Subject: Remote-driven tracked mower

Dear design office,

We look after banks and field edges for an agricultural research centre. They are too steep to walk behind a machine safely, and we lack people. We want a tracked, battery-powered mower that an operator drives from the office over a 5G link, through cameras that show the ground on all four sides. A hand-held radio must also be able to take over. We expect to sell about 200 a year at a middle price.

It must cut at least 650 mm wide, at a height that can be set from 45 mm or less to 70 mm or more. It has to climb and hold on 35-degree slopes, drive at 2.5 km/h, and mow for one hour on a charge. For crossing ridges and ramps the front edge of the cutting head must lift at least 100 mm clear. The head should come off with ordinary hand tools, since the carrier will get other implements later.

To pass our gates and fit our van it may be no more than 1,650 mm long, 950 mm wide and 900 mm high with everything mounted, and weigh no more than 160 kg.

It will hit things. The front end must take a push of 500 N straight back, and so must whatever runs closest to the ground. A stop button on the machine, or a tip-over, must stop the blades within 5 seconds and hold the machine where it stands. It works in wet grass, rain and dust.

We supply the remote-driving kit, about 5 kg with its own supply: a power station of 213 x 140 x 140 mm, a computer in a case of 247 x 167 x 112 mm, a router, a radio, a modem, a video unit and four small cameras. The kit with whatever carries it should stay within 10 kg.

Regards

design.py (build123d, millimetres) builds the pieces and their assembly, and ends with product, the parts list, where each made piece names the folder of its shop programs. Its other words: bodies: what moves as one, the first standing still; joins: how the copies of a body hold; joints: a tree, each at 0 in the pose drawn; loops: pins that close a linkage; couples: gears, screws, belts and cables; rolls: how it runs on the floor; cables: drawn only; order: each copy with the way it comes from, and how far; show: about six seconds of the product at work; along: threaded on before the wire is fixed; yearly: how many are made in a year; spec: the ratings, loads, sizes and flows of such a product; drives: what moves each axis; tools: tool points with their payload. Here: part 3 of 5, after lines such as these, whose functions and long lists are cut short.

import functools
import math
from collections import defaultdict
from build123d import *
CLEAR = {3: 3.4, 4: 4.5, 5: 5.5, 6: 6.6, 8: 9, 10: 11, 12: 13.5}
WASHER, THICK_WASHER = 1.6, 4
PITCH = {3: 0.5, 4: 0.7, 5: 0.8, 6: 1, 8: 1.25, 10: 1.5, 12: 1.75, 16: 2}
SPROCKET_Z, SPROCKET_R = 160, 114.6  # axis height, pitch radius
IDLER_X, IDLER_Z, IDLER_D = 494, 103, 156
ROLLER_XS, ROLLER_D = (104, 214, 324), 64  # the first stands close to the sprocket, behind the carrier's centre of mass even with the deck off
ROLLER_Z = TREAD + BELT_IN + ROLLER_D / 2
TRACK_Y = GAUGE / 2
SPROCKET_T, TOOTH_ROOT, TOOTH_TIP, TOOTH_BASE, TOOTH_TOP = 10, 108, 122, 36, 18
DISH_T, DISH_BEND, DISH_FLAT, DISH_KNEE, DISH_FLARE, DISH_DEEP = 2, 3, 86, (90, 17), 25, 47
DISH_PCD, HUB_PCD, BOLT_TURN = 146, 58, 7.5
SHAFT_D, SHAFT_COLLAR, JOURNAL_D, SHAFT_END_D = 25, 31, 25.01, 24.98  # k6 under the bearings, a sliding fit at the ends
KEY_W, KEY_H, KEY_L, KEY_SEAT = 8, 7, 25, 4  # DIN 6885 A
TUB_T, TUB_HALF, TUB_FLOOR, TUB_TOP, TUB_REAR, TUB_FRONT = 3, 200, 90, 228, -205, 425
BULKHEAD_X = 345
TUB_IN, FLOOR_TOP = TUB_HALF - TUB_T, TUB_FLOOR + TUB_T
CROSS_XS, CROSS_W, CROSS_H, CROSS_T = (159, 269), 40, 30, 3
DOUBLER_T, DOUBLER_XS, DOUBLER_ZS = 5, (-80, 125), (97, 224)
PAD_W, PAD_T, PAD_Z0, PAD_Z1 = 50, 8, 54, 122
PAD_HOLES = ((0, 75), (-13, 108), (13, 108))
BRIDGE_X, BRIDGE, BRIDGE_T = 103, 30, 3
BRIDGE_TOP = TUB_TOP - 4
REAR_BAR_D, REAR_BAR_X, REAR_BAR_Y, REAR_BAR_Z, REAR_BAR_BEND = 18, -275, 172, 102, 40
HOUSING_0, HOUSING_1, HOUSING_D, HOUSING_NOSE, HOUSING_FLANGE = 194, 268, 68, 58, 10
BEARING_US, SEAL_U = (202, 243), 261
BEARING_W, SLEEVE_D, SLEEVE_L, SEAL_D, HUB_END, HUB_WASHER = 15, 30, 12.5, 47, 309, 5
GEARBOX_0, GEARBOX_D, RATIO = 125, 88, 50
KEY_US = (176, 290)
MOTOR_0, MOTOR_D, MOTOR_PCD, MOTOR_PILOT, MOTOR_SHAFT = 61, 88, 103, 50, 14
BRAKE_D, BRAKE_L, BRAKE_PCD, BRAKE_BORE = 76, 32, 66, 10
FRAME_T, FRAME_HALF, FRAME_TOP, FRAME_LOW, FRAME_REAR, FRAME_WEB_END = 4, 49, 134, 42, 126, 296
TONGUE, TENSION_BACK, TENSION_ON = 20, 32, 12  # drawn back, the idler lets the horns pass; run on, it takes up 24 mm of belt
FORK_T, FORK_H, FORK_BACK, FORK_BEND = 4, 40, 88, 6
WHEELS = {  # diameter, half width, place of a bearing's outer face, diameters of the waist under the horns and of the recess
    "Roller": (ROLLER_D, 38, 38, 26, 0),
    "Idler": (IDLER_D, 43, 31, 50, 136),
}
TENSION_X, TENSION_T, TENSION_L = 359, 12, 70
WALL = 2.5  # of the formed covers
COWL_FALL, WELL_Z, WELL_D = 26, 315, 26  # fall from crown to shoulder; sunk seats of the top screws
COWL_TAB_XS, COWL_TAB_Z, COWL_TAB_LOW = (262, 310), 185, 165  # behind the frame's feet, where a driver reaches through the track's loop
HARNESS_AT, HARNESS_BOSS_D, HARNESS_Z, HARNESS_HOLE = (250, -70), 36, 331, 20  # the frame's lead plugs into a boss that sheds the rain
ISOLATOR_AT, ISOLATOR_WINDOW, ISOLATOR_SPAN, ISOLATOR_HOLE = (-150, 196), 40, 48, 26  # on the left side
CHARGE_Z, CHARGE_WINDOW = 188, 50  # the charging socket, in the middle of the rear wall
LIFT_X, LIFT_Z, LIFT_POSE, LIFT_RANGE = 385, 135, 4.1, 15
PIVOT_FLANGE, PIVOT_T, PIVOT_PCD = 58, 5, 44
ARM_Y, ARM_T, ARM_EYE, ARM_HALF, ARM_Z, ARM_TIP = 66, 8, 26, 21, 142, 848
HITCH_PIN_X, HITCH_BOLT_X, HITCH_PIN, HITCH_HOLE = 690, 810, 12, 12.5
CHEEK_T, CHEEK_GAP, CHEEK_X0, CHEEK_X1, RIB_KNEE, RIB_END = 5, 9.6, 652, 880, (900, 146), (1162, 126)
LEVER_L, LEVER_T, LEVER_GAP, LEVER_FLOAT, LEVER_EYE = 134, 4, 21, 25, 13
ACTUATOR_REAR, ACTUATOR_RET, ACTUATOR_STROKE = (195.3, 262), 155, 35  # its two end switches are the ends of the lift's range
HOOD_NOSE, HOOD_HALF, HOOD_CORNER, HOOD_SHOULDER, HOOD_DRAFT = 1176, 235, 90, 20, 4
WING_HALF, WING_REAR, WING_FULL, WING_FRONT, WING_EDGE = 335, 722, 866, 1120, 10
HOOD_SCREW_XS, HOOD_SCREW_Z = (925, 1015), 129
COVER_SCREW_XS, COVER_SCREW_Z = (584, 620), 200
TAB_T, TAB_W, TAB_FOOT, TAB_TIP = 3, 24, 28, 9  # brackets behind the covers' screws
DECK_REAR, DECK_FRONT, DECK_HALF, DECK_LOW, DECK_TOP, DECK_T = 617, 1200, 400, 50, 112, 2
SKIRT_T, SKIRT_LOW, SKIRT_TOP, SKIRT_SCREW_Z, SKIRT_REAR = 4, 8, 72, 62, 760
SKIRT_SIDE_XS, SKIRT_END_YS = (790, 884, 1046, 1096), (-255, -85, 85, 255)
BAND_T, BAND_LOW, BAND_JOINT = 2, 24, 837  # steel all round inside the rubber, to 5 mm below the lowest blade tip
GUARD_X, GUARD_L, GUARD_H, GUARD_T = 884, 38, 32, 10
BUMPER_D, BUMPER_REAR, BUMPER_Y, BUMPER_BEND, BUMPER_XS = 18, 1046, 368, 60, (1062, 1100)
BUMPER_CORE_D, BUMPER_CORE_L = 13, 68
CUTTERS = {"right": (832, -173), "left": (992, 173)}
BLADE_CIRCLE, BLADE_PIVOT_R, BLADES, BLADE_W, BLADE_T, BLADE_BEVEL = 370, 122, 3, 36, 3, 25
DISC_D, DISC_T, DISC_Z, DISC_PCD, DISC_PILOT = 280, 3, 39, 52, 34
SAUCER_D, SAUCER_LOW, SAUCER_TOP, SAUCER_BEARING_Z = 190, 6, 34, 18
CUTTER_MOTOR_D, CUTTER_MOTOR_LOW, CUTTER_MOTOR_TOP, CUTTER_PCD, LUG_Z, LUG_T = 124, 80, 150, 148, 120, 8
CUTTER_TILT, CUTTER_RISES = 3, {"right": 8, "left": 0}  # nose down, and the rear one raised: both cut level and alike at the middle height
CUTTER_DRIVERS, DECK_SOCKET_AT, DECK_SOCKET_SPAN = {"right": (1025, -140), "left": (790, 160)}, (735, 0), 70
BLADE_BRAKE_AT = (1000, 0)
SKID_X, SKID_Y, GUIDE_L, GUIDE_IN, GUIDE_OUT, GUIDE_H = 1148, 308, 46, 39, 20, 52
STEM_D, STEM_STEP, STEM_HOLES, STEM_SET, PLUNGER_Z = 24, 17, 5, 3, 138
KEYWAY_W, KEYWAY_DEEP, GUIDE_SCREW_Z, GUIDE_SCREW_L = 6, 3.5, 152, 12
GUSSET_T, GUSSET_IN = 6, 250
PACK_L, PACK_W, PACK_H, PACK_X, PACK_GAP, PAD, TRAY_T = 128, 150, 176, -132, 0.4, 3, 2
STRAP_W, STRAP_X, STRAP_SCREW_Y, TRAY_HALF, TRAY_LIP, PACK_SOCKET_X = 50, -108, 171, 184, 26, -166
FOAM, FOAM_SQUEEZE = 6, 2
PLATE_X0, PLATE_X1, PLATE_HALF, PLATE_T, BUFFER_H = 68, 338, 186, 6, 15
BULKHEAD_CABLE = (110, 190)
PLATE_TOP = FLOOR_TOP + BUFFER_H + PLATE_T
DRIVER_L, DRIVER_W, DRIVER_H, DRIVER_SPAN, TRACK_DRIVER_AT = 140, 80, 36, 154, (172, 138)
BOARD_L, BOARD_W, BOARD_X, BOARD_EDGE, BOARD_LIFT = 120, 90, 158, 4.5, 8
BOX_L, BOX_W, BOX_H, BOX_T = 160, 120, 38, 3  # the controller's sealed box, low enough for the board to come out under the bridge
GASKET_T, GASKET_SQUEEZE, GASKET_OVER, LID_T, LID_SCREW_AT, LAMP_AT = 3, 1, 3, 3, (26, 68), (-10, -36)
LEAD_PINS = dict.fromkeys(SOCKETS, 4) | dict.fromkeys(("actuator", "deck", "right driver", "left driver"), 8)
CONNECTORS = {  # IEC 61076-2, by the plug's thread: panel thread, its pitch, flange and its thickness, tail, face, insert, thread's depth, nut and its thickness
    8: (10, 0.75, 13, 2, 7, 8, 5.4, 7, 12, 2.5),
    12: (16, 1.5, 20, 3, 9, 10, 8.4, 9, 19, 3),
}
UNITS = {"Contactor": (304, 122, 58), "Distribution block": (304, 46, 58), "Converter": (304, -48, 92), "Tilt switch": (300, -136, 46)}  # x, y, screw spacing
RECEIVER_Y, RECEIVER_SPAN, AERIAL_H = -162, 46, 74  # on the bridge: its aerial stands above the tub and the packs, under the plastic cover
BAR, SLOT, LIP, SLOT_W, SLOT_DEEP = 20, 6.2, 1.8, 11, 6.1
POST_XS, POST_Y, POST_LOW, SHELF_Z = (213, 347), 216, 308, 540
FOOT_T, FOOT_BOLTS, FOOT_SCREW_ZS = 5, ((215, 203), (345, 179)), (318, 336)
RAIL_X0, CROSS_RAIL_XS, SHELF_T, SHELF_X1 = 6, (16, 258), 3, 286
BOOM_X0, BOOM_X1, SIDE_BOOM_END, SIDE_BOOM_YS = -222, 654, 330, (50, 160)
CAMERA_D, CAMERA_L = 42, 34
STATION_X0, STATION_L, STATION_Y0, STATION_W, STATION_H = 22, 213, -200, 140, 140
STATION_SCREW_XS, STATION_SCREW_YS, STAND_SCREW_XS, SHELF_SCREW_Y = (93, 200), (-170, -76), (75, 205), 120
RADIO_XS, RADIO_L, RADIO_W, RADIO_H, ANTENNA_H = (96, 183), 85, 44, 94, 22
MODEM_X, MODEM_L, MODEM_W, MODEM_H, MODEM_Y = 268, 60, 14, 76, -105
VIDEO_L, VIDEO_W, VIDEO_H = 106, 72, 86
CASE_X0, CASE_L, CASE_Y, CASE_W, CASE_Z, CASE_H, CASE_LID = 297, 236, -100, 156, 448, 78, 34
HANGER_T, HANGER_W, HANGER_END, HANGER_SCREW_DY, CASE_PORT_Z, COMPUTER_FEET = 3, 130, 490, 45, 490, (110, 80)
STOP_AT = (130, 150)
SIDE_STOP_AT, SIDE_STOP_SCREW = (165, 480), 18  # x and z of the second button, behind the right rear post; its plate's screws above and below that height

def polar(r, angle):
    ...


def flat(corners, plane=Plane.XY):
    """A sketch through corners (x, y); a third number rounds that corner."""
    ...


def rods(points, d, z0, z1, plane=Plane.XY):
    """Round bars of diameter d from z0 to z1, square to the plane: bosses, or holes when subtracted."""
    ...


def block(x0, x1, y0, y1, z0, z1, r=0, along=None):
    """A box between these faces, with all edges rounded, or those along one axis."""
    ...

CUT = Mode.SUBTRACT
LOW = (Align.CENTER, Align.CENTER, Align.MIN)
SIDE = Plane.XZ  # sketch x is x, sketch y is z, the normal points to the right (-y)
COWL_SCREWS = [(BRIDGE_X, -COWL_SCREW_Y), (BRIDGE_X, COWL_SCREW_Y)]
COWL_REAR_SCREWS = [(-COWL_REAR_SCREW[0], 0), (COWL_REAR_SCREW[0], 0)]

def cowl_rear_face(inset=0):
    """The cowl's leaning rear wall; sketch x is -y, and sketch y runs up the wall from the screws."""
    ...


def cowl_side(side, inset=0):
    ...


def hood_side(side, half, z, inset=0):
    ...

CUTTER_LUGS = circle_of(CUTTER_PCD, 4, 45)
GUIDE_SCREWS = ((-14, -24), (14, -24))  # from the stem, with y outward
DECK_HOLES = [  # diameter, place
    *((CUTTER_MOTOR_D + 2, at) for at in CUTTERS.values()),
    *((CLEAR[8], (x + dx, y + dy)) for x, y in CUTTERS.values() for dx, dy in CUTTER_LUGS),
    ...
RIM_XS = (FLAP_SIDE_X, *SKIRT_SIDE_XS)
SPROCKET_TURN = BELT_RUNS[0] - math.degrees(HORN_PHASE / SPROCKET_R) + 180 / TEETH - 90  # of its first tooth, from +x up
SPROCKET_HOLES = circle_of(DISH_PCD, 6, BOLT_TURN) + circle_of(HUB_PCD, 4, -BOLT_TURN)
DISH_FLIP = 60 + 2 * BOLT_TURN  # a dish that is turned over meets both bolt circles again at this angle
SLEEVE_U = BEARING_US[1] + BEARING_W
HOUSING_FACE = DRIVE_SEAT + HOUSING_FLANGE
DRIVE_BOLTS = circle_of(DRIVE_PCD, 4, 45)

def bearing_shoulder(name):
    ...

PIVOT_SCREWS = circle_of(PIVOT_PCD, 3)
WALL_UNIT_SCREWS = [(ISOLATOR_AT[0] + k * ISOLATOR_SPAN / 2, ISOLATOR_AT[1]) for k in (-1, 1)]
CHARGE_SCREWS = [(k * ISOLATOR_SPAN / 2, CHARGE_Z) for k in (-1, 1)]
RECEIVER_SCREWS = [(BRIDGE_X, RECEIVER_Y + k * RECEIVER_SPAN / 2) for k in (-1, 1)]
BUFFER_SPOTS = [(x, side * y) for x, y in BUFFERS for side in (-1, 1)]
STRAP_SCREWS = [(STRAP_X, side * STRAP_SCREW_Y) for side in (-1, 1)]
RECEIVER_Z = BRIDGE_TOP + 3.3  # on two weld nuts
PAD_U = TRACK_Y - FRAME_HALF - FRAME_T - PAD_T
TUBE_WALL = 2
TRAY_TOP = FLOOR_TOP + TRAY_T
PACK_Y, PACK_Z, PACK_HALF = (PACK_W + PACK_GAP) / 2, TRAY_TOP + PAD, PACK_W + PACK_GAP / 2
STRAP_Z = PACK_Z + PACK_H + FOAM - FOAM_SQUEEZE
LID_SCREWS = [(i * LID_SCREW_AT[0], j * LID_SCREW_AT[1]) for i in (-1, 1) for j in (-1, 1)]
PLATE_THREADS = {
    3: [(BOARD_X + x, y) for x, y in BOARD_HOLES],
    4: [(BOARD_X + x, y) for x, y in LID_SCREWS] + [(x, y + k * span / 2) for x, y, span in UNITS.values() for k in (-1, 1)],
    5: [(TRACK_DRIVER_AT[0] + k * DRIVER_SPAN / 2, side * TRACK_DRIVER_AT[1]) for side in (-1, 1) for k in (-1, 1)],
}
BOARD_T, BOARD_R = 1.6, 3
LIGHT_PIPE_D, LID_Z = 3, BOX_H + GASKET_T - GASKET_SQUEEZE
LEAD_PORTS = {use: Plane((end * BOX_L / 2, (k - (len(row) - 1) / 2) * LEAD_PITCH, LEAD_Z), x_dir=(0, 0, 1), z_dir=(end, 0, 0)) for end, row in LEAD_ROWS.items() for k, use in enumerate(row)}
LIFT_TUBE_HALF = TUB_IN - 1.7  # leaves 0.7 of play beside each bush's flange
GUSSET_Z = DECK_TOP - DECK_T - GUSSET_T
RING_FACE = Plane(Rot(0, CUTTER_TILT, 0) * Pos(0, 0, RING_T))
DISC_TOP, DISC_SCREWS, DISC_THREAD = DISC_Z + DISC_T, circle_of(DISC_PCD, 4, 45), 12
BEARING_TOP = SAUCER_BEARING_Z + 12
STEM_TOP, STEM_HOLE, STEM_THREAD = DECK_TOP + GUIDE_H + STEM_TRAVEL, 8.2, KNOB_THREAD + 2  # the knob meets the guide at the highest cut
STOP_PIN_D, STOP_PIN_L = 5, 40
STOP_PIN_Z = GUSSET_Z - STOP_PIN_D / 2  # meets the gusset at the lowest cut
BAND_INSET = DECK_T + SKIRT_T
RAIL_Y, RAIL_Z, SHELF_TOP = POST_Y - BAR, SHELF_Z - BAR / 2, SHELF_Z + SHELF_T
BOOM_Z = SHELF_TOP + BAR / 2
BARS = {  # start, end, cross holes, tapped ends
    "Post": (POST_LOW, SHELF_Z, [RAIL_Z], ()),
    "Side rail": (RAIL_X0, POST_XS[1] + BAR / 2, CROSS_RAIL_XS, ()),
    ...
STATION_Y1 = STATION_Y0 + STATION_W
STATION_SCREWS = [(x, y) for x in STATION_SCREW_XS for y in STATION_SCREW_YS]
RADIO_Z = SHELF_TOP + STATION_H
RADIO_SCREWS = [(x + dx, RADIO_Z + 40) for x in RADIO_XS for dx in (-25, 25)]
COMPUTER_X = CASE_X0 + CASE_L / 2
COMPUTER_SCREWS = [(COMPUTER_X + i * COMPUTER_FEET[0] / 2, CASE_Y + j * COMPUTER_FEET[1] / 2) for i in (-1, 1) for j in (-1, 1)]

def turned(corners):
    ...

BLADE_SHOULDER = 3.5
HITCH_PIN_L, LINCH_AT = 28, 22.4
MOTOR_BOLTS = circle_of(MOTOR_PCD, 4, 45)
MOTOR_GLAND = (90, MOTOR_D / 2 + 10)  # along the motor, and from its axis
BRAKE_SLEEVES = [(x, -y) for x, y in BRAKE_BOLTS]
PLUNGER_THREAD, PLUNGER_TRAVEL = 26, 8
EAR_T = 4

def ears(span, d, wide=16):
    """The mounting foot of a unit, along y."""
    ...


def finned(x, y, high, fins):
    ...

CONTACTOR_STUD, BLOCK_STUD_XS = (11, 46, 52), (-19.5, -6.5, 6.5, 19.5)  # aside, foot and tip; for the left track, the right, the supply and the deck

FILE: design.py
def make_charge_cap():
    with BuildPart() as cap:
        add([turned([(0, 23), (11, 23, 1), (11, 29), (15, 29), (15, 31, 0.8), (0, 31)]), block(-10, 10, -1.5, 1.5, 31, 36, 1, Axis.Z)])
    return cap.part


def make_battery_pack():
    x = PACK_SOCKET_X - PACK_X
    with BuildPart() as pack:
        add(block(-PACK_L / 2, PACK_L / 2, -PACK_W / 2, PACK_W / 2, 0, PACK_H, 6))
        add([block(*sorted((k * (PACK_L / 2 - 14), k * PACK_L)), 30 - PACK_W / 2, PACK_W / 2 - 30, PACK_H - 44, PACK_H - 20, 5, Axis.X) for k in (-1, 1)], mode=CUT)  # grips, fore and aft
        add(block(x - 9, x + 9, -16, 16, PACK_H - 12, PACK_H), mode=CUT)
    return pack.part


def make_pack_plug():
    with BuildPart() as plug:
        add([block(-9.02, 9.02, -16.02, 16.02, -12, 0), block(-12, 12, -20, 20, 0, 18, 3)])
    return plug.part


def make_camera():
    r = CAMERA_D / 2
    with BuildPart() as camera:
        Cylinder(r, CAMERA_L, align=LOW)
        fillet(camera.edges().group_by(Axis.Z)[-1], r - 8)
        add(rods([(0, 0)], 14, CAMERA_L - 2, CAMERA_L) + rods([(0, 0)], 6, 0, 9), mode=CUT)
    return camera.part


def make_camera_lens():
    return turned([(0, CAMERA_L - 2), (7, CAMERA_L - 2), (7, CAMERA_L), (4, CAMERA_L + 1.6), (0, CAMERA_L + 2)])


STATION_PANEL = (8, 22, 108)  # thickness, lower and upper edge of the red end panels


def station_panels():
    t, z0, z1 = STATION_PANEL
    return [block(x, x + t, STATION_Y0, STATION_Y1, SHELF_TOP + z0, SHELF_TOP + z1) for x in (STATION_X0, STATION_X0 + STATION_L - t)]


def make_power_station():
    x0, x1 = STATION_X0, STATION_X0 + STATION_L
    with BuildPart() as case:
        add(block(x0, x1, STATION_Y0, STATION_Y1, SHELF_TOP, RADIO_Z, 12, Axis.Y))
        add(station_panels(), mode=CUT)
        for a, b in ((x0 + 38, x0 + 118), (x0 + 126, x1 - 16)):  # ribbed fields
            add(block(a, b, STATION_Y0, STATION_Y0 + 1.5, SHELF_TOP + 14, RADIO_Z - 6), mode=CUT)
            add([block(a + 4, b - 4, STATION_Y0, STATION_Y0 + 3.5, z, z + 3) for z in range(SHELF_TOP + 22, SHELF_TOP + 92, 10)], mode=CUT)
        add(rods(STATION_SCREWS, 5, SHELF_TOP, SHELF_TOP + 12), mode=CUT)
    return case.part


def make_station_panel():
    t, z0, z1 = STATION_PANEL
    with BuildPart() as end:
        add(block(-t / 2, t / 2, STATION_Y0, STATION_Y1, SHELF_TOP + z0, SHELF_TOP + z1, 2, Axis.Z))
    return end.part


def radio(antenna):
    with BuildPart() as unit:
        add(block(-RADIO_L / 2, RADIO_L / 2, -RADIO_W, 0, 0, RADIO_H, 5, Axis.Z))
        if antenna:
            add(block(10 - RADIO_L / 2, RADIO_L / 2, -RADIO_W, 0, RADIO_H, RADIO_H + ANTENNA_H, 5, Axis.Z))
            add(block(-14, 30, -RADIO_W, 8 - RADIO_W, RADIO_H + 2, RADIO_H + 13, 4, Axis.Y), mode=CUT)  # socket bay
        add(rods([(x - RADIO_XS[0], z - RADIO_Z) for x, z in RADIO_SCREWS[:2]], 4, 0, 10, SIDE), mode=CUT)
    return unit.part


def make_router():
    return radio(True)


def make_control_radio():
    return radio(False)


MODEM_SCREW = (CROSS_RAIL_XS[1], MODEM_Y + 17)


def make_modem():
    top = BOOM_Z + BAR / 2
    x, y = MODEM_SCREW
    with BuildPart() as unit:
        add(block(MODEM_X - MODEM_L / 2, MODEM_X + MODEM_L / 2, MODEM_Y - MODEM_W / 2, MODEM_Y + MODEM_W / 2, top, top + MODEM_H, 6, Axis.Y))
        add(block(x - 10, x + 10, MODEM_Y, y + 9, top, top + 3))
        add(block(MODEM_X + 13, MODEM_X + 23, MODEM_Y - MODEM_W / 2, MODEM_Y - MODEM_W / 2 + 2, top + MODEM_H - 26, top + MODEM_H - 7, 3, Axis.Y), mode=CUT)
        add(rods([MODEM_SCREW], CLEAR[5], top, top + 3), mode=CUT)
    return unit.part


VIDEO_AT = (STATION_SCREW_XS[0], sum(STATION_SCREW_YS) / 2, SHELF_Z)


def make_video_unit():
    """Hangs under the shelf: z points down, and -x forward."""
    with BuildPart() as unit:
        add([ears(STATION_SCREW_YS[1] - STATION_SCREW_YS[0], 5), block(-VIDEO_L / 2, VIDEO_L / 2, -VIDEO_W / 2, VIDEO_W / 2, 0, VIDEO_H, 5, Axis.Z)])
    return unit.part


def make_video_terminals():
    with BuildPart() as terminals:
        add(block(-36, 14, -VIDEO_W / 2 - 4, -VIDEO_W / 2, 42, 78))
        add(rods([(x, 68) for x in range(-31, 12, 8)], 4, VIDEO_W / 2 + 2, VIDEO_W / 2 + 4, SIDE), mode=CUT)
    return terminals.part


CASE_WALL, CASE_RIM, CASE_TOP, LATCH_X = 2, 5, CASE_Z + CASE_H, CASE_X0 + 116
LID_PORT = (CASE_X0 + CASE_L - 26, CASE_Y - 20)


def case_block(grow, z0, z1):
    return block(CASE_X0 - grow, CASE_X0 + CASE_L + grow, CASE_Y - CASE_W / 2 - grow, CASE_Y + CASE_W / 2 + grow, z0, z1, 12 + grow, Axis.Z)


def make_computer_case():
    with BuildPart() as case:
        add([case_block(0, CASE_Z, CASE_TOP), case_block(CASE_RIM - CASE_WALL, CASE_TOP - 10, CASE_TOP)])
        add(case_block(-CASE_WALL, CASE_Z + CASE_WALL, CASE_TOP), mode=CUT)
        add(rods(COMPUTER_SCREWS, CLEAR[4], CASE_Z, CASE_Z + CASE_WALL) + rods([(CASE_Y, CASE_PORT_Z)], HARNESS_HOLE, CASE_X0, CASE_X0 + CASE_WALL, Plane.YZ), mode=CUT)
    return case.part


def make_case_lid():
    top = CASE_TOP + CASE_LID
    with BuildPart() as lid:
        add(case_block(CASE_RIM + 0.2, CASE_TOP - 4, top))
        fillet(lid.edges().group_by(Axis.Z)[-1], 10)
        room = case_block(-CASE_WALL, CASE_TOP, top - CASE_WALL)
        add([case_block(CASE_RIM - CASE_WALL + 0.2, CASE_TOP - 4, CASE_TOP), room.fillet(4, room.edges().group_by(Axis.Z)[-1])], mode=CUT)
        add(rods([LID_PORT], HARNESS_HOLE, top - CASE_WALL, top), mode=CUT)
    return lid.part


def make_case_latch():
    """On the lid's long side; y is outward from the case's wall, z up from its rim."""
    out = CASE_RIM + 0.2
    with BuildPart() as latch:
        extrude(flat([(out, 20), (out, -10), (2.3, -10), (out, -14), (out + 1.5, -14), (out + 1.5, 20)], Plane.YZ.offset(-25)), amount=50)
    return latch.part


def make_computer():
    z = CASE_Z + CASE_WALL
    with BuildPart() as unit:
        add(rods(COMPUTER_SCREWS, 8, z, z + 10))
        add(Pos(COMPUTER_X, CASE_Y, z + 10) * finned(130, 100, 44, 12))
        add(rods(COMPUTER_SCREWS, 4, z, z + 10), mode=CUT)
    return unit.part


def make_stop_body():
    return turned([(0, -13), (11, -13), (11, 0), (14.75, 0), (14.75, 11, 1), (9.15, 11), (9.15, 3), (0, 3)])


def make_stop_head():
    with BuildPart() as head:
        add(rods([(0, 0)], 40, 20, 39))
        fillet(head.edges().group_by(Axis.Z)[-1], 9.5)
        add(rods([(0, 0)], 18, 8, 20))
    return head.part


def make_stop_contacts():
    with BuildPart() as contacts:
        add([block(-14.75, 14.75, -14.75, 14.75, -19, -13, 2, Axis.Z), block(-19, 19, -5, 5, -47, -19)])
    return contacts.part


# ======================================================================== Where each copy stands, and how it gets there

places, bodies, joins, order, joints, couples, drives = defaultdict(list), defaultdict(list, chassis=[]), [], [], [], [], []
UP, DOWN, AHEAD, BACK, LEFT, RIGHT = (Vector(v) for v in ((0, 0, 1), (0, 0, -1), (1, 0, 0), (-1, 0, 0), (0, 1, 0), (0, -1, 0)))
SIDES = {"right": -1, "left": 1}
HERE = Location()
LIFTED = Pos(LIFT_X, 0, LIFT_Z) * Rot(0, -LIFT_POSE, 0) * Pos(-LIFT_X, 0, -LIFT_Z)


def at(origin, z=UP, x=None):
    return Plane(origin, x_dir=x, z_dir=z).location


def outward(side, x, z, u=0, turn=0):
    """On an axis across the machine, u from the middle plane, with its own z pointing outward and its x turned up from ahead."""
    across, high = polar(1, turn)
    return at((x, side * u, z), LEFT * side, (across, 0, high))


def axis_of(place, way=UP):
    return (place * Pos(way)).position - place.position


def point_of(place, *point):
    return (place * Pos(*point)).position


def put(piece, place, body="chassis"):
    places[piece].append(place)
    bodies[body].append(f"{piece}-{len(places[piece])}")
    return bodies[body][-1]


def move(steps, copies, way, travel):
    steps.append({"put": copies, "from": way.normalized(), "travel": travel})
    return copies


def fit(steps, piece, spots, way, travel, body="chassis", join=None, to=None):
    """Copies of one piece that come in together, from that way."""
    copies = move(steps, [put(piece, place, body) for place in spots], way, travel)
    joins.extend([copy, to, join] for copy in copies if join)
    return copies[0] if len(copies) == 1 else copies


def screw_in(steps, piece, spots, travel, body="chassis"):
    """Screws, nuts and washers, which come in along their own axes."""
    return fit(steps, piece, spots, axis_of(spots[0]), travel, body)


def start(piece, place, body="chassis"):
    """The steps of a group that is built aside, and its first copy."""
    copy = put(piece, place, body)
    return [{"put": [copy]}], copy


def bring(steps, name, group, way, travel):
    steps.append({"group": name, "steps": group})
    move(steps, ["@" + name], way, travel)


def bearing(steps, size, place, way, travel, inner, outer):
    return move(steps, [put(f"Bearing {size} inner ring", place, inner), put(f"Bearing {size} outer ring", place, outer)], way, travel)


def hinge(name, on, place, **more):
    joints.append({"name": name, "type": "hinge", "on": on, "moves": name, "at": place.position, "axis": axis_of(place), **more})


def across(x, y, z):
    return at((x, y, z), LEFT)


def over(place, points, z=0, flip=False):
    return [place * Pos(*p, z) * Rot(180 * flip, 0, 0) for p in points]


def weld_nuts(steps, d, spots, to, body="chassis"):
    for place in spots:
        fit(steps, f"Weld nut M{d}", [place], axis_of(place), 8, body, "weld", to)


def tab_group(piece, place, face, body):
    """A tab with its weld nut; face is the cover's wall, inset to the tab's back."""
    group, angle = start(piece, place, body)
    weld_nuts(group, 5, over(place * face.location, [(0, 0)], flip=True), angle, body)
    return group, angle


# Screws without a lock nut are set with medium threadlocker, but for those of the covers and the pack strap; it is not listed as a join

def weld_chassis():
    tub = put("Tub", HERE)
    order.append({"put": [tub]})
    rear = fit(order, "Rear wall", [at((TUB_REAR, 0, 0), AHEAD, LEFT)], BACK, 40, join="weld", to=tub)  # MIG fillets throughout
    bulkhead = fit(order, "Bulkhead", [at((BULKHEAD_X, 0, 0), AHEAD, LEFT)], UP, 160, join="weld", to=tub)
    for x in CROSS_XS:
        tube = fit(order, "Cross tube", [Pos(x, 0, TUB_FLOOR - CROSS_H / 2)], DOWN, 40, join="weld", to=tub)
        for side in (-1, 1):
            fit(order, "Track pad", [at((x, side * PAD_U + PAD_T * (side > 0), 0), RIGHT, AHEAD)], LEFT * side, 30, join="weld", to=tube)
    for side in (-1, 1):
        fit(order, "Wall doubler", [at((0, side * TUB_HALF + DOUBLER_T * (side > 0), 0), RIGHT, AHEAD)], LEFT * side, 30, join="weld", to=tub)
    group, bridge = start("Bridge", Pos(BRIDGE_X, 0, BRIDGE_TOP - BRIDGE / 2))
    for y in (-LEVER_GAP / 2, LEVER_GAP / 2 + LEVER_T):
        fit(group, "Actuator lug", [at((0, y, 0), RIGHT, AHEAD)], UP, 60, join="weld", to=bridge)
    fit(group, "Cowl post", [Pos(x, y, BRIDGE_TOP) for x, y in COWL_SCREWS], UP, 30, join="weld", to=bridge)
    weld_nuts(group, 5, over(HERE, RECEIVER_SCREWS, BRIDGE_TOP), bridge)
    bring(order, "bridge", group, UP, 80)
    joins.append([bridge, tub, "weld"])
    for side in (-1, 1):
        fit(order, "Foot boss", [outward(side, x, z) for x, z in FOOT_BOLTS], LEFT * side, 30, join="weld", to=tub)
    for k, place in enumerate((Pos(x, 0, 0) * Rot(0, 0, turn) for x in COWL_TAB_XS for turn in (0, 180)), 1):
        group, angle = tab_group("Cowl tab", place, cowl_side(1, WALL + TAB_T), "chassis")
        bring(order, f"cowl tab {k}", group, axis_of(place, LEFT), 30)
        joins.append([angle, tub, "weld"])
    bracket = fit(order, "Cowl bracket", [HERE], BACK, 40, join="weld", to=rear)
    weld_nuts(order, 5, over(cowl_rear_face(WALL + TAB_T).location, COWL_REAR_SCREWS, flip=True), bracket)
    weld_nuts(order, 8, over(HERE, STRAP_SCREWS, TUB_FLOOR, True), tub)
    fit(order, "Rear bar", [Pos(0, 0, REAR_BAR_Z)], BACK, 80, join="weld", to=rear)
    fit(order, "Grommet", [at((BULKHEAD_X + TUB_T, *BULKHEAD_CABLE), AHEAD)], AHEAD, 20, join="snap", to=bulkhead)


BOX_SEAT = Pos(BOARD_X, 0, PLATE_TOP)
LEAD_SEATS = {use: BOX_SEAT * port.location * Pos(0, 0, -BOX_T) for use, port in LEAD_PORTS.items()}
FRAME_SOCKET_SEAT = Pos(*HARNESS_AT, HARNESS_Z - WALL)
LIVE_STUD = Pos(UNITS["Contactor"][0], UNITS["Contactor"][1] + CONTACTOR_STUD[0], PLATE_TOP + CONTACTOR_STUD[1])


def plugged(seat, size):
    """Where a plug stands in the panel socket on that seat."""
    face, _, deep = CONNECTORS[size][5:8]
    return seat * Pos(0, 0, face - deep + 0.5)


def fit_electrics():
    group, plate = start("Heat plate", Pos(0, 0, PLATE_TOP - PLATE_T))
    for x, y in BUFFER_SPOTS:
        low, high = Pos(x, y, FLOOR_TOP), at((x, y, FLOOR_TOP + BUFFER_H), DOWN)
        move(group, [put("Buffer plate", low), put("Buffer rubber", low), put("Buffer plate", high)], DOWN, 30)
    screw_in(group, "Lock nut M6", over(HERE, BUFFER_SPOTS, PLATE_TOP), 25)
    fit(group, "Track driver", [at((TRACK_DRIVER_AT[0], side * TRACK_DRIVER_AT[1], PLATE_TOP), UP, LEFT) for side in (-1, 1)], UP, 50)
    screw_in(group, "Cap screw M5x10", over(HERE, PLATE_THREADS[5], PLATE_TOP + EAR_T), 50)
    for name, (x, y, span) in UNITS.items():
        fit(group, name, [Pos(x, y, PLATE_TOP)], UP, 70)
    screw_in(group, "Cap screw M4x10", over(HERE, PLATE_THREADS[4][len(LID_SCREWS):], PLATE_TOP + EAR_T), 70)
    screw_in(group, "Board spacer", over(HERE, PLATE_THREADS[3], PLATE_TOP), 60)
    fit(group, "Controller board", [Pos(BOARD_X, 0, PLATE_TOP + BOARD_LIFT)], UP, 60)
    screw_in(group, "Cap screw M3x16", over(HERE, PLATE_THREADS[3], PLATE_TOP + BOARD_LIFT + BOARD_T), 60)
    seat = BOX_SEAT
    walls, box = start("Controller box", seat)
    for use, port in LEAD_SEATS.items():
        for piece in ("Lead socket seal", f"Lead socket {LEAD_PINS[use]}"):
            fit(walls, piece, [port], -axis_of(port), 15)
        screw_in(walls, "Lead socket nut", [port * Pos(0, 0, BOX_T)], 10)
    bring(group, "controller box", walls, UP, 80)
    joins.append([box, plate, "glue"])
    screw_in(group, "Lid spacer", over(seat, LID_SCREWS), 50)
    cover, lid = start("Controller lid", seat * Pos(0, 0, LID_Z))
    fit(cover, "Lid gasket", [seat * Pos(0, 0, LID_Z - GASKET_T)], DOWN, 20, join="glue", to=lid)
    fit(cover, "Light pipe", [seat * Pos(*LAMP_AT, LID_Z + LID_T)], UP, 40, join="glue", to=lid)  # set in sealant, over the board's lamp
    bring(group, "controller lid", cover, UP, 80)
    screw_in(group, "Cap screw M4x50", over(seat, LID_SCREWS, LID_Z + LID_T), 70)
    order.append({"group": "electrics", "steps": group})
    order.append({"put": ["@electrics"], "path": [UP * 19, BACK * 264, UP * 200]})  # in at the rear, and forward under the bridge
    screw_in(order, "Lock nut M6", over(HERE, BUFFER_SPOTS, TUB_FLOOR, True), 40)
    screw_in(order, "Converter fuse", [LIVE_STUD], 60)
    for use, port in LEAD_SEATS.items():
        screw_in(order, f"Lead plug {LEAD_PINS[use]}", [plugged(port, 8)], 10)
    fit(order, "Receiver", [Pos(BRIDGE_X, RECEIVER_Y, RECEIVER_Z)], UP, 40)
    screw_in(order, "Cap screw M5x10", over(HERE, RECEIVER_SCREWS, RECEIVER_Z + EAR_T), 60)


ACTUATOR_FRONT = point_of(LIFTED, LIFT_X, 0, LIFT_Z + LEVER_L)
ACTUATOR = at((ACTUATOR_REAR[0], 0, ACTUATOR_REAR[1]), ACTUATOR_FRONT - Vector(ACTUATOR_REAR[0], 0, ACTUATOR_REAR[1]), LEFT) * Rot(0, 0, 90)
ACTUATOR_OUT = (ACTUATOR_FRONT - ACTUATOR.position).length - ACTUATOR_RET

def fit_lift():
    group, tube = start("Lift tube", across(LIFT_X, 0, LIFT_Z), "lift")
    for side in (-1, 1):
        fit(group, "Lift lever", [LIFTED * at((LIFT_X, side * (LEVER_GAP + LEVER_T) / 2 + LEVER_T / 2, LIFT_Z), RIGHT, AHEAD)], LEFT * side, 220, "lift", "weld", tube)
    arms = [fit(group, "Lift arm", [LIFTED * at((0, side * ARM_Y + ARM_T / 2, 0), RIGHT, AHEAD)], LEFT * side, 170, "lift", "weld", tube) for side in (-1, 1)]
    bow = fit(group, "Cover bow", [LIFTED], UP, 40, "lift")
    joins.extend([bow, arm, "weld"] for arm in arms)
    for side in (-1, 1):
        weld_nuts(group, 5, over(LIFTED * hood_side(side, HOOD_HALF, COVER_SCREW_Z, WALL + TAB_T).location, [(x, 0) for x in COVER_SCREW_XS], flip=True), bow, "lift")
    for side in (-1, 1):
        fit(group, "Lift bush", [outward(side, LIFT_X, LIFT_Z, LIFT_TUBE_HALF)], LEFT * side, 30, "lift", "press", tube)
    bring(order, "lift frame", group, AHEAD, 150)
    for side in (-1, 1):
        place = outward(side, LIFT_X, LIFT_Z)
        fit(order, "Pivot pin", [place], LEFT * side, 45)
        screw_in(order, "Button screw M6x16", over(place, PIVOT_SCREWS, TUB_HALF + PIVOT_T), 30)
        screw_in(order, "Lock nut M6", over(place, PIVOT_SCREWS, TUB_IN, True), 25)
    hinge("lift", "chassis", at((LIFT_X, 0, LIFT_Z), RIGHT), range=[-LIFT_POSE, LIFT_RANGE - LIFT_POSE])
    case, motor, rod = move(order, [put("Actuator housing", ACTUATOR, "actuator"), put("Actuator motor", ACTUATOR, "actuator"), put("Actuator rod", ACTUATOR * Pos(0, 0, ACTUATOR_OUT), "actuator rod")], UP, 110)
    for p, body in ((ACTUATOR.position, "chassis"), (ACTUATOR_FRONT, "lift")):
        screw_in(order, "Actuator bolt", [across(p.X, -15, p.Z)], 50, body)
        screw_in(order, "Lock nut M8", [at((p.X, -15, p.Z), RIGHT)], 20, body)
    hinge("actuator", "chassis", at(ACTUATOR.position, RIGHT), range=[-3, 3])
    joints.append({"name": "actuator rod", "type": "slide", "on": "actuator", "moves": "actuator rod", "at": ACTUATOR.position, "axis": axis_of(ACTUATOR), "range": [-ACTUATOR_OUT, ACTUATOR_STROKE - ACTUATOR_OUT]})
    drives.append({"joint": "lift", "by": [case, rod], "rated": 255, "peak": 255, "speed": 2.1, "brake": True})  # 2000 N at 5 mm/s on the lever; the brake is the self-locking screw


def fit_drive(name, side):
    drive, rotor, way = f"{name} drive", f"{name} rotor", LEFT * side
    still, turning = outward(side, 0, SPROCKET_Z, turn=90), outward(side, 0, SPROCKET_Z, turn=SPROCKET_TURN - BOLT_TURN + 45)
    gears = [put("Gearbox housing", still), put("Gearbox output", turning, drive), put("Gearbox input", still, rotor)]
    group = [{"put": gears}]
    motor = move(group, [put("Drive motor", still), put("Drive rotor", still, rotor)], -way, 40)
    screw_in(group, "Cap screw M6x16", over(still, MOTOR_BOLTS, GEARBOX_0 - 8, True), 90)
    back = still * Pos(0, 0, MOTOR_0) * Rot(180, 0, 0)
    move(group, [put("Brake body", back), put("Brake plate", back), put("Brake disc", back, rotor)], -way, 30)
    screw_in(group, "Cap screw M4x40", over(back, BRAKE_SLEEVES, BRAKE_L), 50)
    bring(order, f"{name} gearmotor", group, UP, 180)

    group, shaft = start("Sprocket shaft", turning, drive)
    rings = [bearing(group, 6205, turning * Pos(0, 0, u), way * k, 90, drive, "chassis") for u, k in zip(BEARING_US, (-1, 1))]
    joins.extend([inner, shaft, "press"] for inner, outer in rings)
    housing = fit(group, "Bearing housing", [still], way, 130)
    fit(group, "Bore circlip 52", [still * Pos(0, 0, BEARING_US[0] - 2)], -way, 60, join="snap", to=housing)
    fit(group, "Seal sleeve", [turning * Pos(0, 0, SLEEVE_U)], way, 60, drive)
    fit(group, "Shaft seal", [still * Pos(0, 0, HOUSING_1) * Rot(180, 0, 0)], way, 60, join="press", to=housing)
    fit(group, "Parallel key", [turning * at((SHAFT_D / 2 - KEY_SEAT, 0, u), AHEAD, UP) for u in KEY_US], axis_of(turning, AHEAD), 70, drive)
    bring(order, f"{name} sprocket bearing", group, way, 70)
    screw_in(order, "Cap screw M8x30", over(still, DRIVE_BOLTS, HOUSING_FACE), 120)

    group, hub = start("Sprocket hub", turning, drive)
    middle = at((0, side * TRACK_Y, SPROCKET_Z), RIGHT, (polar(1, SPROCKET_TURN)[0], 0, polar(1, SPROCKET_TURN)[1]))
    dishes = {-1: middle * Pos(0, 0, SPROCKET_T / 2), 1: middle * Rot(0, 0, DISH_FLIP) * Rot(180, 0, 0) * Pos(0, 0, SPROCKET_T / 2)}
    fit(group, "Sprocket dish", [dishes[-side]], way, 80, drive)
    fit(group, "Sprocket", [middle], way, 40, drive)
    rim = fit(group, "Sprocket dish", [dishes[side]], way, 40, drive)
    grip = SPROCKET_T / 2 + DISH_T
    screw_in(group, "Hex bolt M8x25", over(middle, SPROCKET_HOLES, -side * grip, side > 0), 70, drive)
    screw_in(group, "Lock nut M8", over(middle, SPROCKET_HOLES[:6], side * grip, side < 0), 60, drive)
    bring(order, f"{name} sprocket", group, way, 70)
    screw_in(order, "Thick washer M12", [turning * Pos(0, 0, HUB_END)], 60, drive)
    screw_in(order, "Hex bolt M12x25", [turning * Pos(0, 0, HUB_END + HUB_WASHER)], 70, drive)
    hinge(drive, "chassis", across(0, side * BEARING_US[1], SPROCKET_Z))
    hinge(rotor, "chassis", across(0, side * MOTOR_GLAND[0], SPROCKET_Z))
    couples.append({"follows": rotor, "drive": drive, "ratio": RATIO, "between": [gears[2], gears[1]], "unit": True})
    drives.append({"joint": drive, "by": motor, "rated": 60, "peak": 90, "speed": 348, "brake": True})  # 1.33 N m x 50 x 0.9 climbs 35 degrees, at 58 rpm or 2.5 km/h; the driver limits the peak
    return rim


def wheel_group(piece, place, body, carrier):
    group, disc = start(piece, place, body)
    face = WHEELS[piece][2]
    near = bearing(group, 6202, place * Pos(0, 0, bearing_shoulder(piece)), axis_of(place), 30, carrier, body)
    fit(group, f"{piece} axle", [place], -axis_of(place), 110, carrier)
    far = bearing(group, 6202, place * Pos(0, 0, -face), -axis_of(place), 40, carrier, body)
    joins.extend([outer, disc, "press"] for inner, outer in (near, far))
    for way in (1, -1):
        screw_in(group, f"{piece} spacer", over(place, [(0, 0)], way * face, way < 0), 20, carrier)
    return group, disc


def fit_track(name, side, sprocket):
    y, way, fork, screw = side * TRACK_Y, LEFT * side, f"{name} fork", f"{name} tension screw"
    group, frame = start("Track frame", Pos(0, y, 0))
    fit(group, "Tension plate", [at((TENSION_X, y, IDLER_Z), AHEAD, LEFT)], UP, 60, join="weld", to=frame)
    bring(order, f"{name} track frame", group, way, 60)
    screw_in(order, "Cap screw M8x12", [outward(side, x + dx, z, TRACK_Y - FRAME_HALF) for x in CROSS_XS for dx, z in PAD_HOLES], 30)
    group, bolt = start("Tension screw", at((IDLER_X - FORK_BACK - TENSION_L, y, IDLER_Z), BACK), screw)
    fit(group, "Thin nut M12", [at((TENSION_X, y, IDLER_Z), BACK)], AHEAD, 60, screw)  # locks against the plate; slackened, it travels with the screw
    bring(order, screw, group, BACK, 55)
    wheels = {}
    for k, x in enumerate(ROLLER_XS, 1):
        body = f"{name} roller {k}"
        group, wheels[body] = wheel_group("Roller", across(x, y, ROLLER_Z), body, "chassis")
        bring(order, body, group, DOWN, 80)
        hinge(body, "chassis", across(x, y, ROLLER_Z))
    body = f"{name} idler"
    group, wheels[body] = wheel_group("Idler", across(IDLER_X, y, IDLER_Z), body, fork)
    fit(group, "Idler fork", [Pos(IDLER_X, y, IDLER_Z)], BACK, 120, fork)
    bring(order, body, group, AHEAD, 160)
    for k in (-1, 1):
        screw_in(order, "Flange bolt M8x20", [at((x, y + k * (FRAME_HALF + FRAME_T), ROLLER_Z), LEFT * k) for x in ROLLER_XS], 30)
        clamp = screw_in(order, "Flange bolt M8x20", [at((IDLER_X, y + k * (FRAME_HALF + FRAME_T), IDLER_Z), LEFT * k)], 30, fork)
    belt = put("Track", at((0, y, 0), RIGHT, AHEAD))
    order.append({"put": [belt], "in_place": "wound"})  # an endless belt, flexed over the wheels with the idler drawn back
    turns = 360 * TENSION_BACK / PITCH[12]
    joints.append({"name": screw, "type": "screw", "on": "chassis", "moves": screw, "at": [TENSION_X, y, IDLER_Z], "axis": AHEAD, "pitch": PITCH[12], "range": [-turns, 0]})
    joints.append({"name": fork, "type": "slide", "on": "chassis", "moves": fork, "at": [IDLER_X, y, IDLER_Z], "axis": AHEAD, "range": [-TENSION_BACK, 0], "after": {screw: -turns}, "holds_by": [clamp, frame]})  # the slot runs on by TENSION_ON for a belt that has stretched
    hinge(body, fork, across(IDLER_X, y, IDLER_Z))
    couples.extend({"follows": body, "drive": f"{name} drive", "between": [disc, sprocket], "belt": belt} for body, disc in wheels.items())


def fit_packs():
    tray = fit(order, "Pack tray", [HERE], UP, 160)
    fit(order, "Pack pad", [Pos(PACK_X + k * 32, 0, TRAY_TOP) for k in (-1, 1)], UP, 160, join="glue", to=tray)
    for side, names in ((1, ("Isolator", "Isolator knob")), (-1, ("Fuse holder",))):
        move(order, [put(name, outward(side, *ISOLATOR_AT, TUB_IN), body) for name, body in zip(names, ("chassis", "isolator"))], RIGHT * side, 60)
        screw_in(order, "Button screw M5x12", [outward(side, x, z, TUB_HALF) for x, z in WALL_UNIT_SCREWS], 25)
    inlet = at((TUB_REAR, 0, CHARGE_Z), BACK, RIGHT)
    move(order, [put("Charge socket", inlet), put("Charge cap", inlet)], BACK, 50)
    screw_in(order, "Button screw M5x12", [at((TUB_REAR + TUB_T, y, z), AHEAD) for y, z in CHARGE_SCREWS], 25)
    hinge("isolator", "chassis", outward(1, *ISOLATOR_AT, TUB_IN), range=[0, 90])
    packs = fit(order, "Battery pack", [Pos(PACK_X, side * PACK_Y, PACK_Z) for side in (-1, 1)], UP, 160)
    group, strap = start("Pack strap", HERE)
    fit(group, "Strap pad", [Pos(STRAP_X, 0, STRAP_Z - FOAM)], DOWN, 200, join="glue", to=strap)
    order.append({"group": "pack strap", "steps": group})
    order.append({"put": ["@pack strap"], "path": [UP * FOAM_SQUEEZE, AHEAD * 15, UP * 200]})  # down ahead of the isolator, then back
    screw_in(order, "Cap screw M8x16", over(HERE, STRAP_SCREWS, TRAY_TOP + TRAY_T), 220)
    for side, pack in zip((-1, 1), packs):
        fit(order, "Pack plug", [Pos(PACK_SOCKET_X, side * PACK_Y, PACK_Z + PACK_H)], UP, 30, join="press", to=pack)  # a latched plug


DECK_UP, DECK_AHEAD = axis_of(LIFTED), axis_of(LIFTED, AHEAD)
GLAND_TURNS = {"right": 0, "left": 180}
CUTTER_SEATS = {name: Pos(*spot, DECK_TOP) * RING_FACE.location * Pos(0, 0, CUTTER_RISES[name] - LUG_Z) for name, spot in CUTTERS.items()}


def fit_cutter(steps, name):
    cutter, saucer, place, rise = f"{name} cutter", f"{name} saucer", LIFTED * CUTTER_SEATS[name], CUTTER_RISES[name]
    up = axis_of(place)
    if rise:
        screw_in(steps, "Motor spacer", over(place, CUTTER_LUGS, LUG_Z - rise), 30, "lift")
    motor = move(steps, [put("Cutter motor", place * Rot(0, 0, GLAND_TURNS[name]), "lift"), put("Cutter rotor", place, cutter)], up, 110)
    screw_in(steps, "Cap screw M8x25" if rise else "Cap screw M8x16", over(place, CUTTER_LUGS, LUG_Z + LUG_T), 50, "lift")
    group, hub = start("Cutter hub", place, cutter)
    fit(group, "Cutter disc", [place * Pos(0, 0, DISC_Z)], -up, 40, cutter)
    screw_in(group, "Button screw M6x12", over(place, DISC_SCREWS, DISC_Z, True), 45, cutter)
    pivots = [place * Rot(0, 0, 360 * k / BLADES) * Pos(BLADE_PIVOT_R, 0, 0) for k in range(BLADES)]
    for k, pivot in enumerate(pivots, 1):
        fit(group, "Blade", [pivot * Pos(0, 0, DISC_Z - BLADE_SHOULDER)], -up, 30, f"{name} blade {k}")
        hinge(f"{name} blade {k}", cutter, pivot * Pos(0, 0, DISC_Z - 2), holds_by="load")  # the disc's spin holds it out, and a stone folds it back
    fit(group, "Blade bolt", [p * Pos(0, 0, DISC_Z) * Rot(180, 0, 0) for p in pivots], -up, 40, cutter)
    screw_in(group, "Lock nut M8", [p * Pos(0, 0, DISC_TOP) for p in pivots], 30, cutter)
    dish, disc = start("Saucer", place, saucer)
    inner, outer = bearing(dish, 6004, place * Pos(0, 0, SAUCER_BEARING_Z), up, 30, cutter, saucer)
    joins.append([outer, disc, "press"])
    fit(dish, "Bore circlip 42", [place * Pos(0, 0, BEARING_TOP)], up, 20, saucer, "snap", disc)
    bring(group, saucer, dish, -up, 40)
    bring(steps, cutter, group, -up, 70)
    screw_in(steps, "Thick washer M10", over(place, [(0, 0)], SAUCER_BEARING_Z, True), 30, cutter)
    screw_in(steps, "Hex bolt M10x45", over(place, [(0, 0)], SAUCER_BEARING_Z - THICK_WASHER, True), 65, cutter)
    hinge(cutter, "lift", place * Pos(0, 0, CUTTER_MOTOR_LOW))
    hinge(saucer, cutter, place * Pos(0, 0, SAUCER_BEARING_Z + 6))
    drives.append({"joint": cutter, "by": motor, "rated": 1.75, "peak": 3.6, "speed": 18000})  # 550 W at 3000 rpm; both turn clockwise from above, which tightens their centre bolts


def fit_skid(steps, name, side):
    stem, plunger = f"{name} cut height", f"{name} plunger"
    place = LIFTED * Pos(SKID_X, side * SKID_Y, 0) * Rot(0, 0, 90 - 90 * side)
    fit(steps, "Skid guide", [place * Pos(0, 0, DECK_TOP)], DECK_UP, 30, "lift")
    screw_in(steps, "Cap screw M8x20", over(place, GUIDE_SCREWS, GUSSET_Z, True), 90, "lift")
    ahead = LIFTED * Pos(SKID_X, side * SKID_Y, 0)
    down = ahead * Pos(0, 0, -STEM_SET * STEM_STEP)
    group, rod = start("Skid stem", down, stem)
    fit(group, "Skid", [down], -DECK_UP, 40, stem, "weld", rod)
    fit(group, "Stop pin", [down * at((-STOP_PIN_L / 2, 0, STOP_PIN_Z), AHEAD)], DECK_AHEAD, 40, stem, "press", rod)
    bring(steps, f"{name} skid", group, -DECK_UP, 200)
    screw_in(steps, "Guide screw", [ahead * at((STEM_D / 2 - KEYWAY_DEEP + 0.5 + GUIDE_SCREW_L, 0, GUIDE_SCREW_Z), AHEAD)], 25, "lift")
    screw_in(steps, "Skid knob", [down * Pos(0, 0, STEM_TOP)], 25, stem)
    seat = place * at((0, -GUIDE_IN, PLUNGER_Z), RIGHT)
    body, pin = move(steps, [put("Plunger body", seat, "lift"), put("Plunger pin", seat, plunger)], axis_of(seat), 45)
    joints.append({"name": plunger, "type": "slide", "on": "lift", "moves": plunger, "at": seat.position, "axis": axis_of(seat), "range": [0, PLUNGER_TRAVEL]})
    joints.append({"name": stem, "type": "slide", "on": "lift", "moves": stem, "at": point_of(place, 0, 0, PLUNGER_Z), "axis": DECK_UP, "range": [(STEM_SET + 1 - STEM_HOLES) * STEM_STEP, STEM_SET * STEM_STEP],
                   "after": {plunger: PLUNGER_TRAVEL, "lift": LIFT_RANGE - LIFT_POSE}, "holds_by": [pin, rod]})


CHEEK_OUT = CHEEK_GAP / 2 + CHEEK_T


def fit_deck():
    deck, shell = start("Deck shell", LIFTED, "lift")
    fit(deck, "Motor ring", over(LIFTED, CUTTERS.values(), DECK_TOP), DECK_UP, 30, "lift", "weld", shell)
    for k, piece in ((-1, "Hitch cheek"), (1, "Deck rib")):
        fit(deck, piece, [LIFTED * at((0, side * (ARM_Y + k * (CHEEK_GAP + CHEEK_T) / 2) + CHEEK_T / 2, 0), RIGHT, AHEAD) for side in (-1, 1)], DECK_UP, 70, "lift", "weld", shell)
    fit(deck, "Deck gusset", [LIFTED * Pos(0, 0, GUSSET_Z + GUSSET_T / 2) * Rot(turn, 0, 0) for turn in (0, 180)], -DECK_UP, 80, "lift", "weld", shell)
    for k, place in enumerate((LIFTED * Pos(x, 0, 0) * Rot(0, 0, turn) for x in HOOD_SCREW_XS for turn in (0, 180)), 1):
        group, angle = tab_group("Hood tab", place, hood_side(1, WING_HALF, HOOD_SCREW_Z, WALL + TAB_T), "lift")
        bring(deck, f"hood tab {k}", group, DECK_UP, 40)
        joins.append([angle, shell, "weld"])
    for side in (-1, 1):
        seat = LIFTED * outward(side, HITCH_BOLT_X, ARM_Z, ARM_Y + CHEEK_OUT + 0.2)
        screw_in(deck, "Hitch bolt", [seat * Rot(180, 0, 0)], 45, "lift")
        screw_in(deck, "Lock nut M10", [seat], 25, "lift")
    for piece in ("Skirt", "Rear flap", "Front guard", "Rear guard"):
        fit(deck, piece, [LIFTED], -DECK_UP, 80, "lift")
    ends = [[LIFTED * at((x, y, SKIRT_SCREW_Z), way) for y in SKIRT_END_YS] for x, way in ((DECK_FRONT, AHEAD), (DECK_REAR, BACK))]
    flanks = [[LIFTED * outward(side, x, SKIRT_SCREW_Z, DECK_HALF) for x in RIM_XS if x != GUARD_X] for side in (-1, 1)]
    guards = [[LIFTED * outward(side, GUARD_X, SKIRT_SCREW_Z, DECK_HALF)] for side in (-1, 1)]
    for row in ends + flanks:
        screw_in(deck, "Button screw M6x16", row, 25, "lift")
    for row in guards:
        for piece, out, way_in in (("Side guard", 0, 25), ("Large washer M6", GUARD_T, 25), ("Button screw M6x30", GUARD_T + WASHER, 40)):
            screw_in(deck, piece, over(row[0], [(0, 0)], out), way_in, "lift")
    for row in ends + flanks + guards:
        screw_in(deck, "Lock nut M6", [spot * Pos(0, 0, -BAND_INSET - BAND_T) * Rot(180, 0, 0) for spot in row], 20, "lift")
    fit(deck, "Cutter driver", [LIFTED * at((*p, DECK_TOP), UP, LEFT) for p in CUTTER_DRIVERS.values()], DECK_UP, 60, "lift")
    fit(deck, "Blade brake", [LIFTED * at((*BLADE_BRAKE_AT, DECK_TOP), UP, LEFT)], DECK_UP, 60, "lift")
    socket = fit(deck, "Deck socket", [LIFTED * Pos(*DECK_SOCKET_AT, DECK_TOP)], DECK_UP, 60, "lift")
    spots = [p for d, p in DECK_HOLES if d == CLEAR[5]]
    screw_in(deck, "Cap screw M5x16", over(LIFTED, spots, DECK_TOP + EAR_T), 70, "lift")
    screw_in(deck, "Lock nut M5", over(LIFTED, spots, DECK_TOP - DECK_T, True), 110, "lift")
    for name, side in SIDES.items():
        fit_skid(deck, name, side)
    for name in SIDES:
        fit_cutter(deck, name)
    bring(order, "deck", deck, DECK_AHEAD, 260)
    for name, side in SIDES.items():
        seat = LIFTED * outward(-side, HITCH_PIN_X, ARM_Z, CHEEK_OUT - ARM_Y)
        pin = screw_in(order, "Hitch pin", [seat], 35, f"{name} hitch pin")
        fit(order, "Linch pin", [seat * at((-HITCH_PIN / 2, 0, -LINCH_AT), BACK, RIGHT) * Rot(0, 0, 180)], -DECK_AHEAD, 45, f"{name} hitch pin", "clamp", pin)
        hinge(f"{name} hitch pin", "lift", seat * Pos(0, 0, -CHEEK_OUT))
    fit(order, "Deck plug", [LIFTED * Pos(*DECK_SOCKET_AT, DECK_TOP)], -DECK_AHEAD, 25, "lift", "press", socket)  # a bayonet plug


RUBBER_WASHER, WASHER_SQUEEZE = 1.5, 0.3


def cover_screws(spots, body):
    screw_in(order, "Rubber washer", spots, 20, body)
    screw_in(order, "Button screw M5x12", [p * Pos(0, 0, RUBBER_WASHER - WASHER_SQUEEZE) for p in spots], 25, body)


def fit_covers():
    group, cowl = start("Cowl", HERE)
    for piece in ("Frame socket seal", "Frame socket"):
        fit(group, piece, [FRAME_SOCKET_SEAT], DOWN, 30)
    screw_in(group, "Frame socket nut", [FRAME_SOCKET_SEAT * Pos(0, 0, WALL)], 15)
    fit(group, "Seam strip", [HERE], DOWN, 120, join="glue", to=cowl)
    bring(order, "cowl", group, UP, 260)
    for side in (-1, 1):
        cover_screws(over(cowl_side(side).location, [(x, 0) for x in COWL_TAB_XS]), "chassis")
    for piece, half, z, xs in (("Lift cover", HOOD_HALF, COVER_SCREW_Z, COVER_SCREW_XS), ("Hood", WING_HALF, HOOD_SCREW_Z, HOOD_SCREW_XS)):
        fit(order, piece, [LIFTED], DECK_UP, 220, "lift")
        for side in (-1, 1):
            cover_screws(over(LIFTED * hood_side(side, half, z).location, [(x, 0) for x in xs]), "lift")
    group, bumper = start("Bumper", LIFTED * Pos(0, 0, DECK_TOP + BUMPER_D / 2), "lift")
    fit(group, "Bumper core", [LIFTED * at((BUMPER_REAR, side * BUMPER_Y, DECK_TOP + TUBE_WALL + BUMPER_CORE_D / 2), AHEAD, UP) for side in (-1, 1)], -DECK_AHEAD, 80, "lift", "weld", bumper)
    bring(order, "bumper", group, DECK_UP, 80)
    spots = [(x, side * BUMPER_Y) for x in BUMPER_XS for side in (-1, 1)]
    screw_in(order, "Button screw M6x20", over(LIFTED, spots, GUSSET_Z, True), 110, "lift")


def fit_battery_cover():
    order.append({"put": [put("Battery cover", HERE)], "path": [UP * 12, BACK * 500]})
    cover_screws(over(HERE, COWL_SCREWS, WELL_Z), "chassis")
    cover_screws(over(cowl_rear_face().location, COWL_REAR_SCREWS), "chassis")


def profile(name, place, nuts):
    """A profile with the slot nuts that slide in from its far end; each nut is given by a point on its face and that face's outward way."""
    group, copy = start(name, place)
    way = axis_of(place)
    if nuts:
        fit(group, "Slot nut", [at(p, face, way) for p, face in nuts], way, BARS[name][1] - BARS[name][0] + 10)
    return group


CAMERAS = [at((BOOM_X0, 0, BOOM_Z), UP, BACK), at((BOOM_X1, 0, BOOM_Z), UP, AHEAD), *(at((CROSS_RAIL_XS[1], side * SIDE_BOOM_END, BOOM_Z), UP, LEFT * side) for side in (-1, 1))]
CASE_PORT = at((CASE_X0, CASE_Y, CASE_PORT_Z), BACK, RIGHT)
STOP_SEATS = {"right": outward(-1, *SIDE_STOP_AT, POST_Y + BAR / 2 + SHELF_T), "left": Pos(*STOP_AT, SHELF_TOP)}
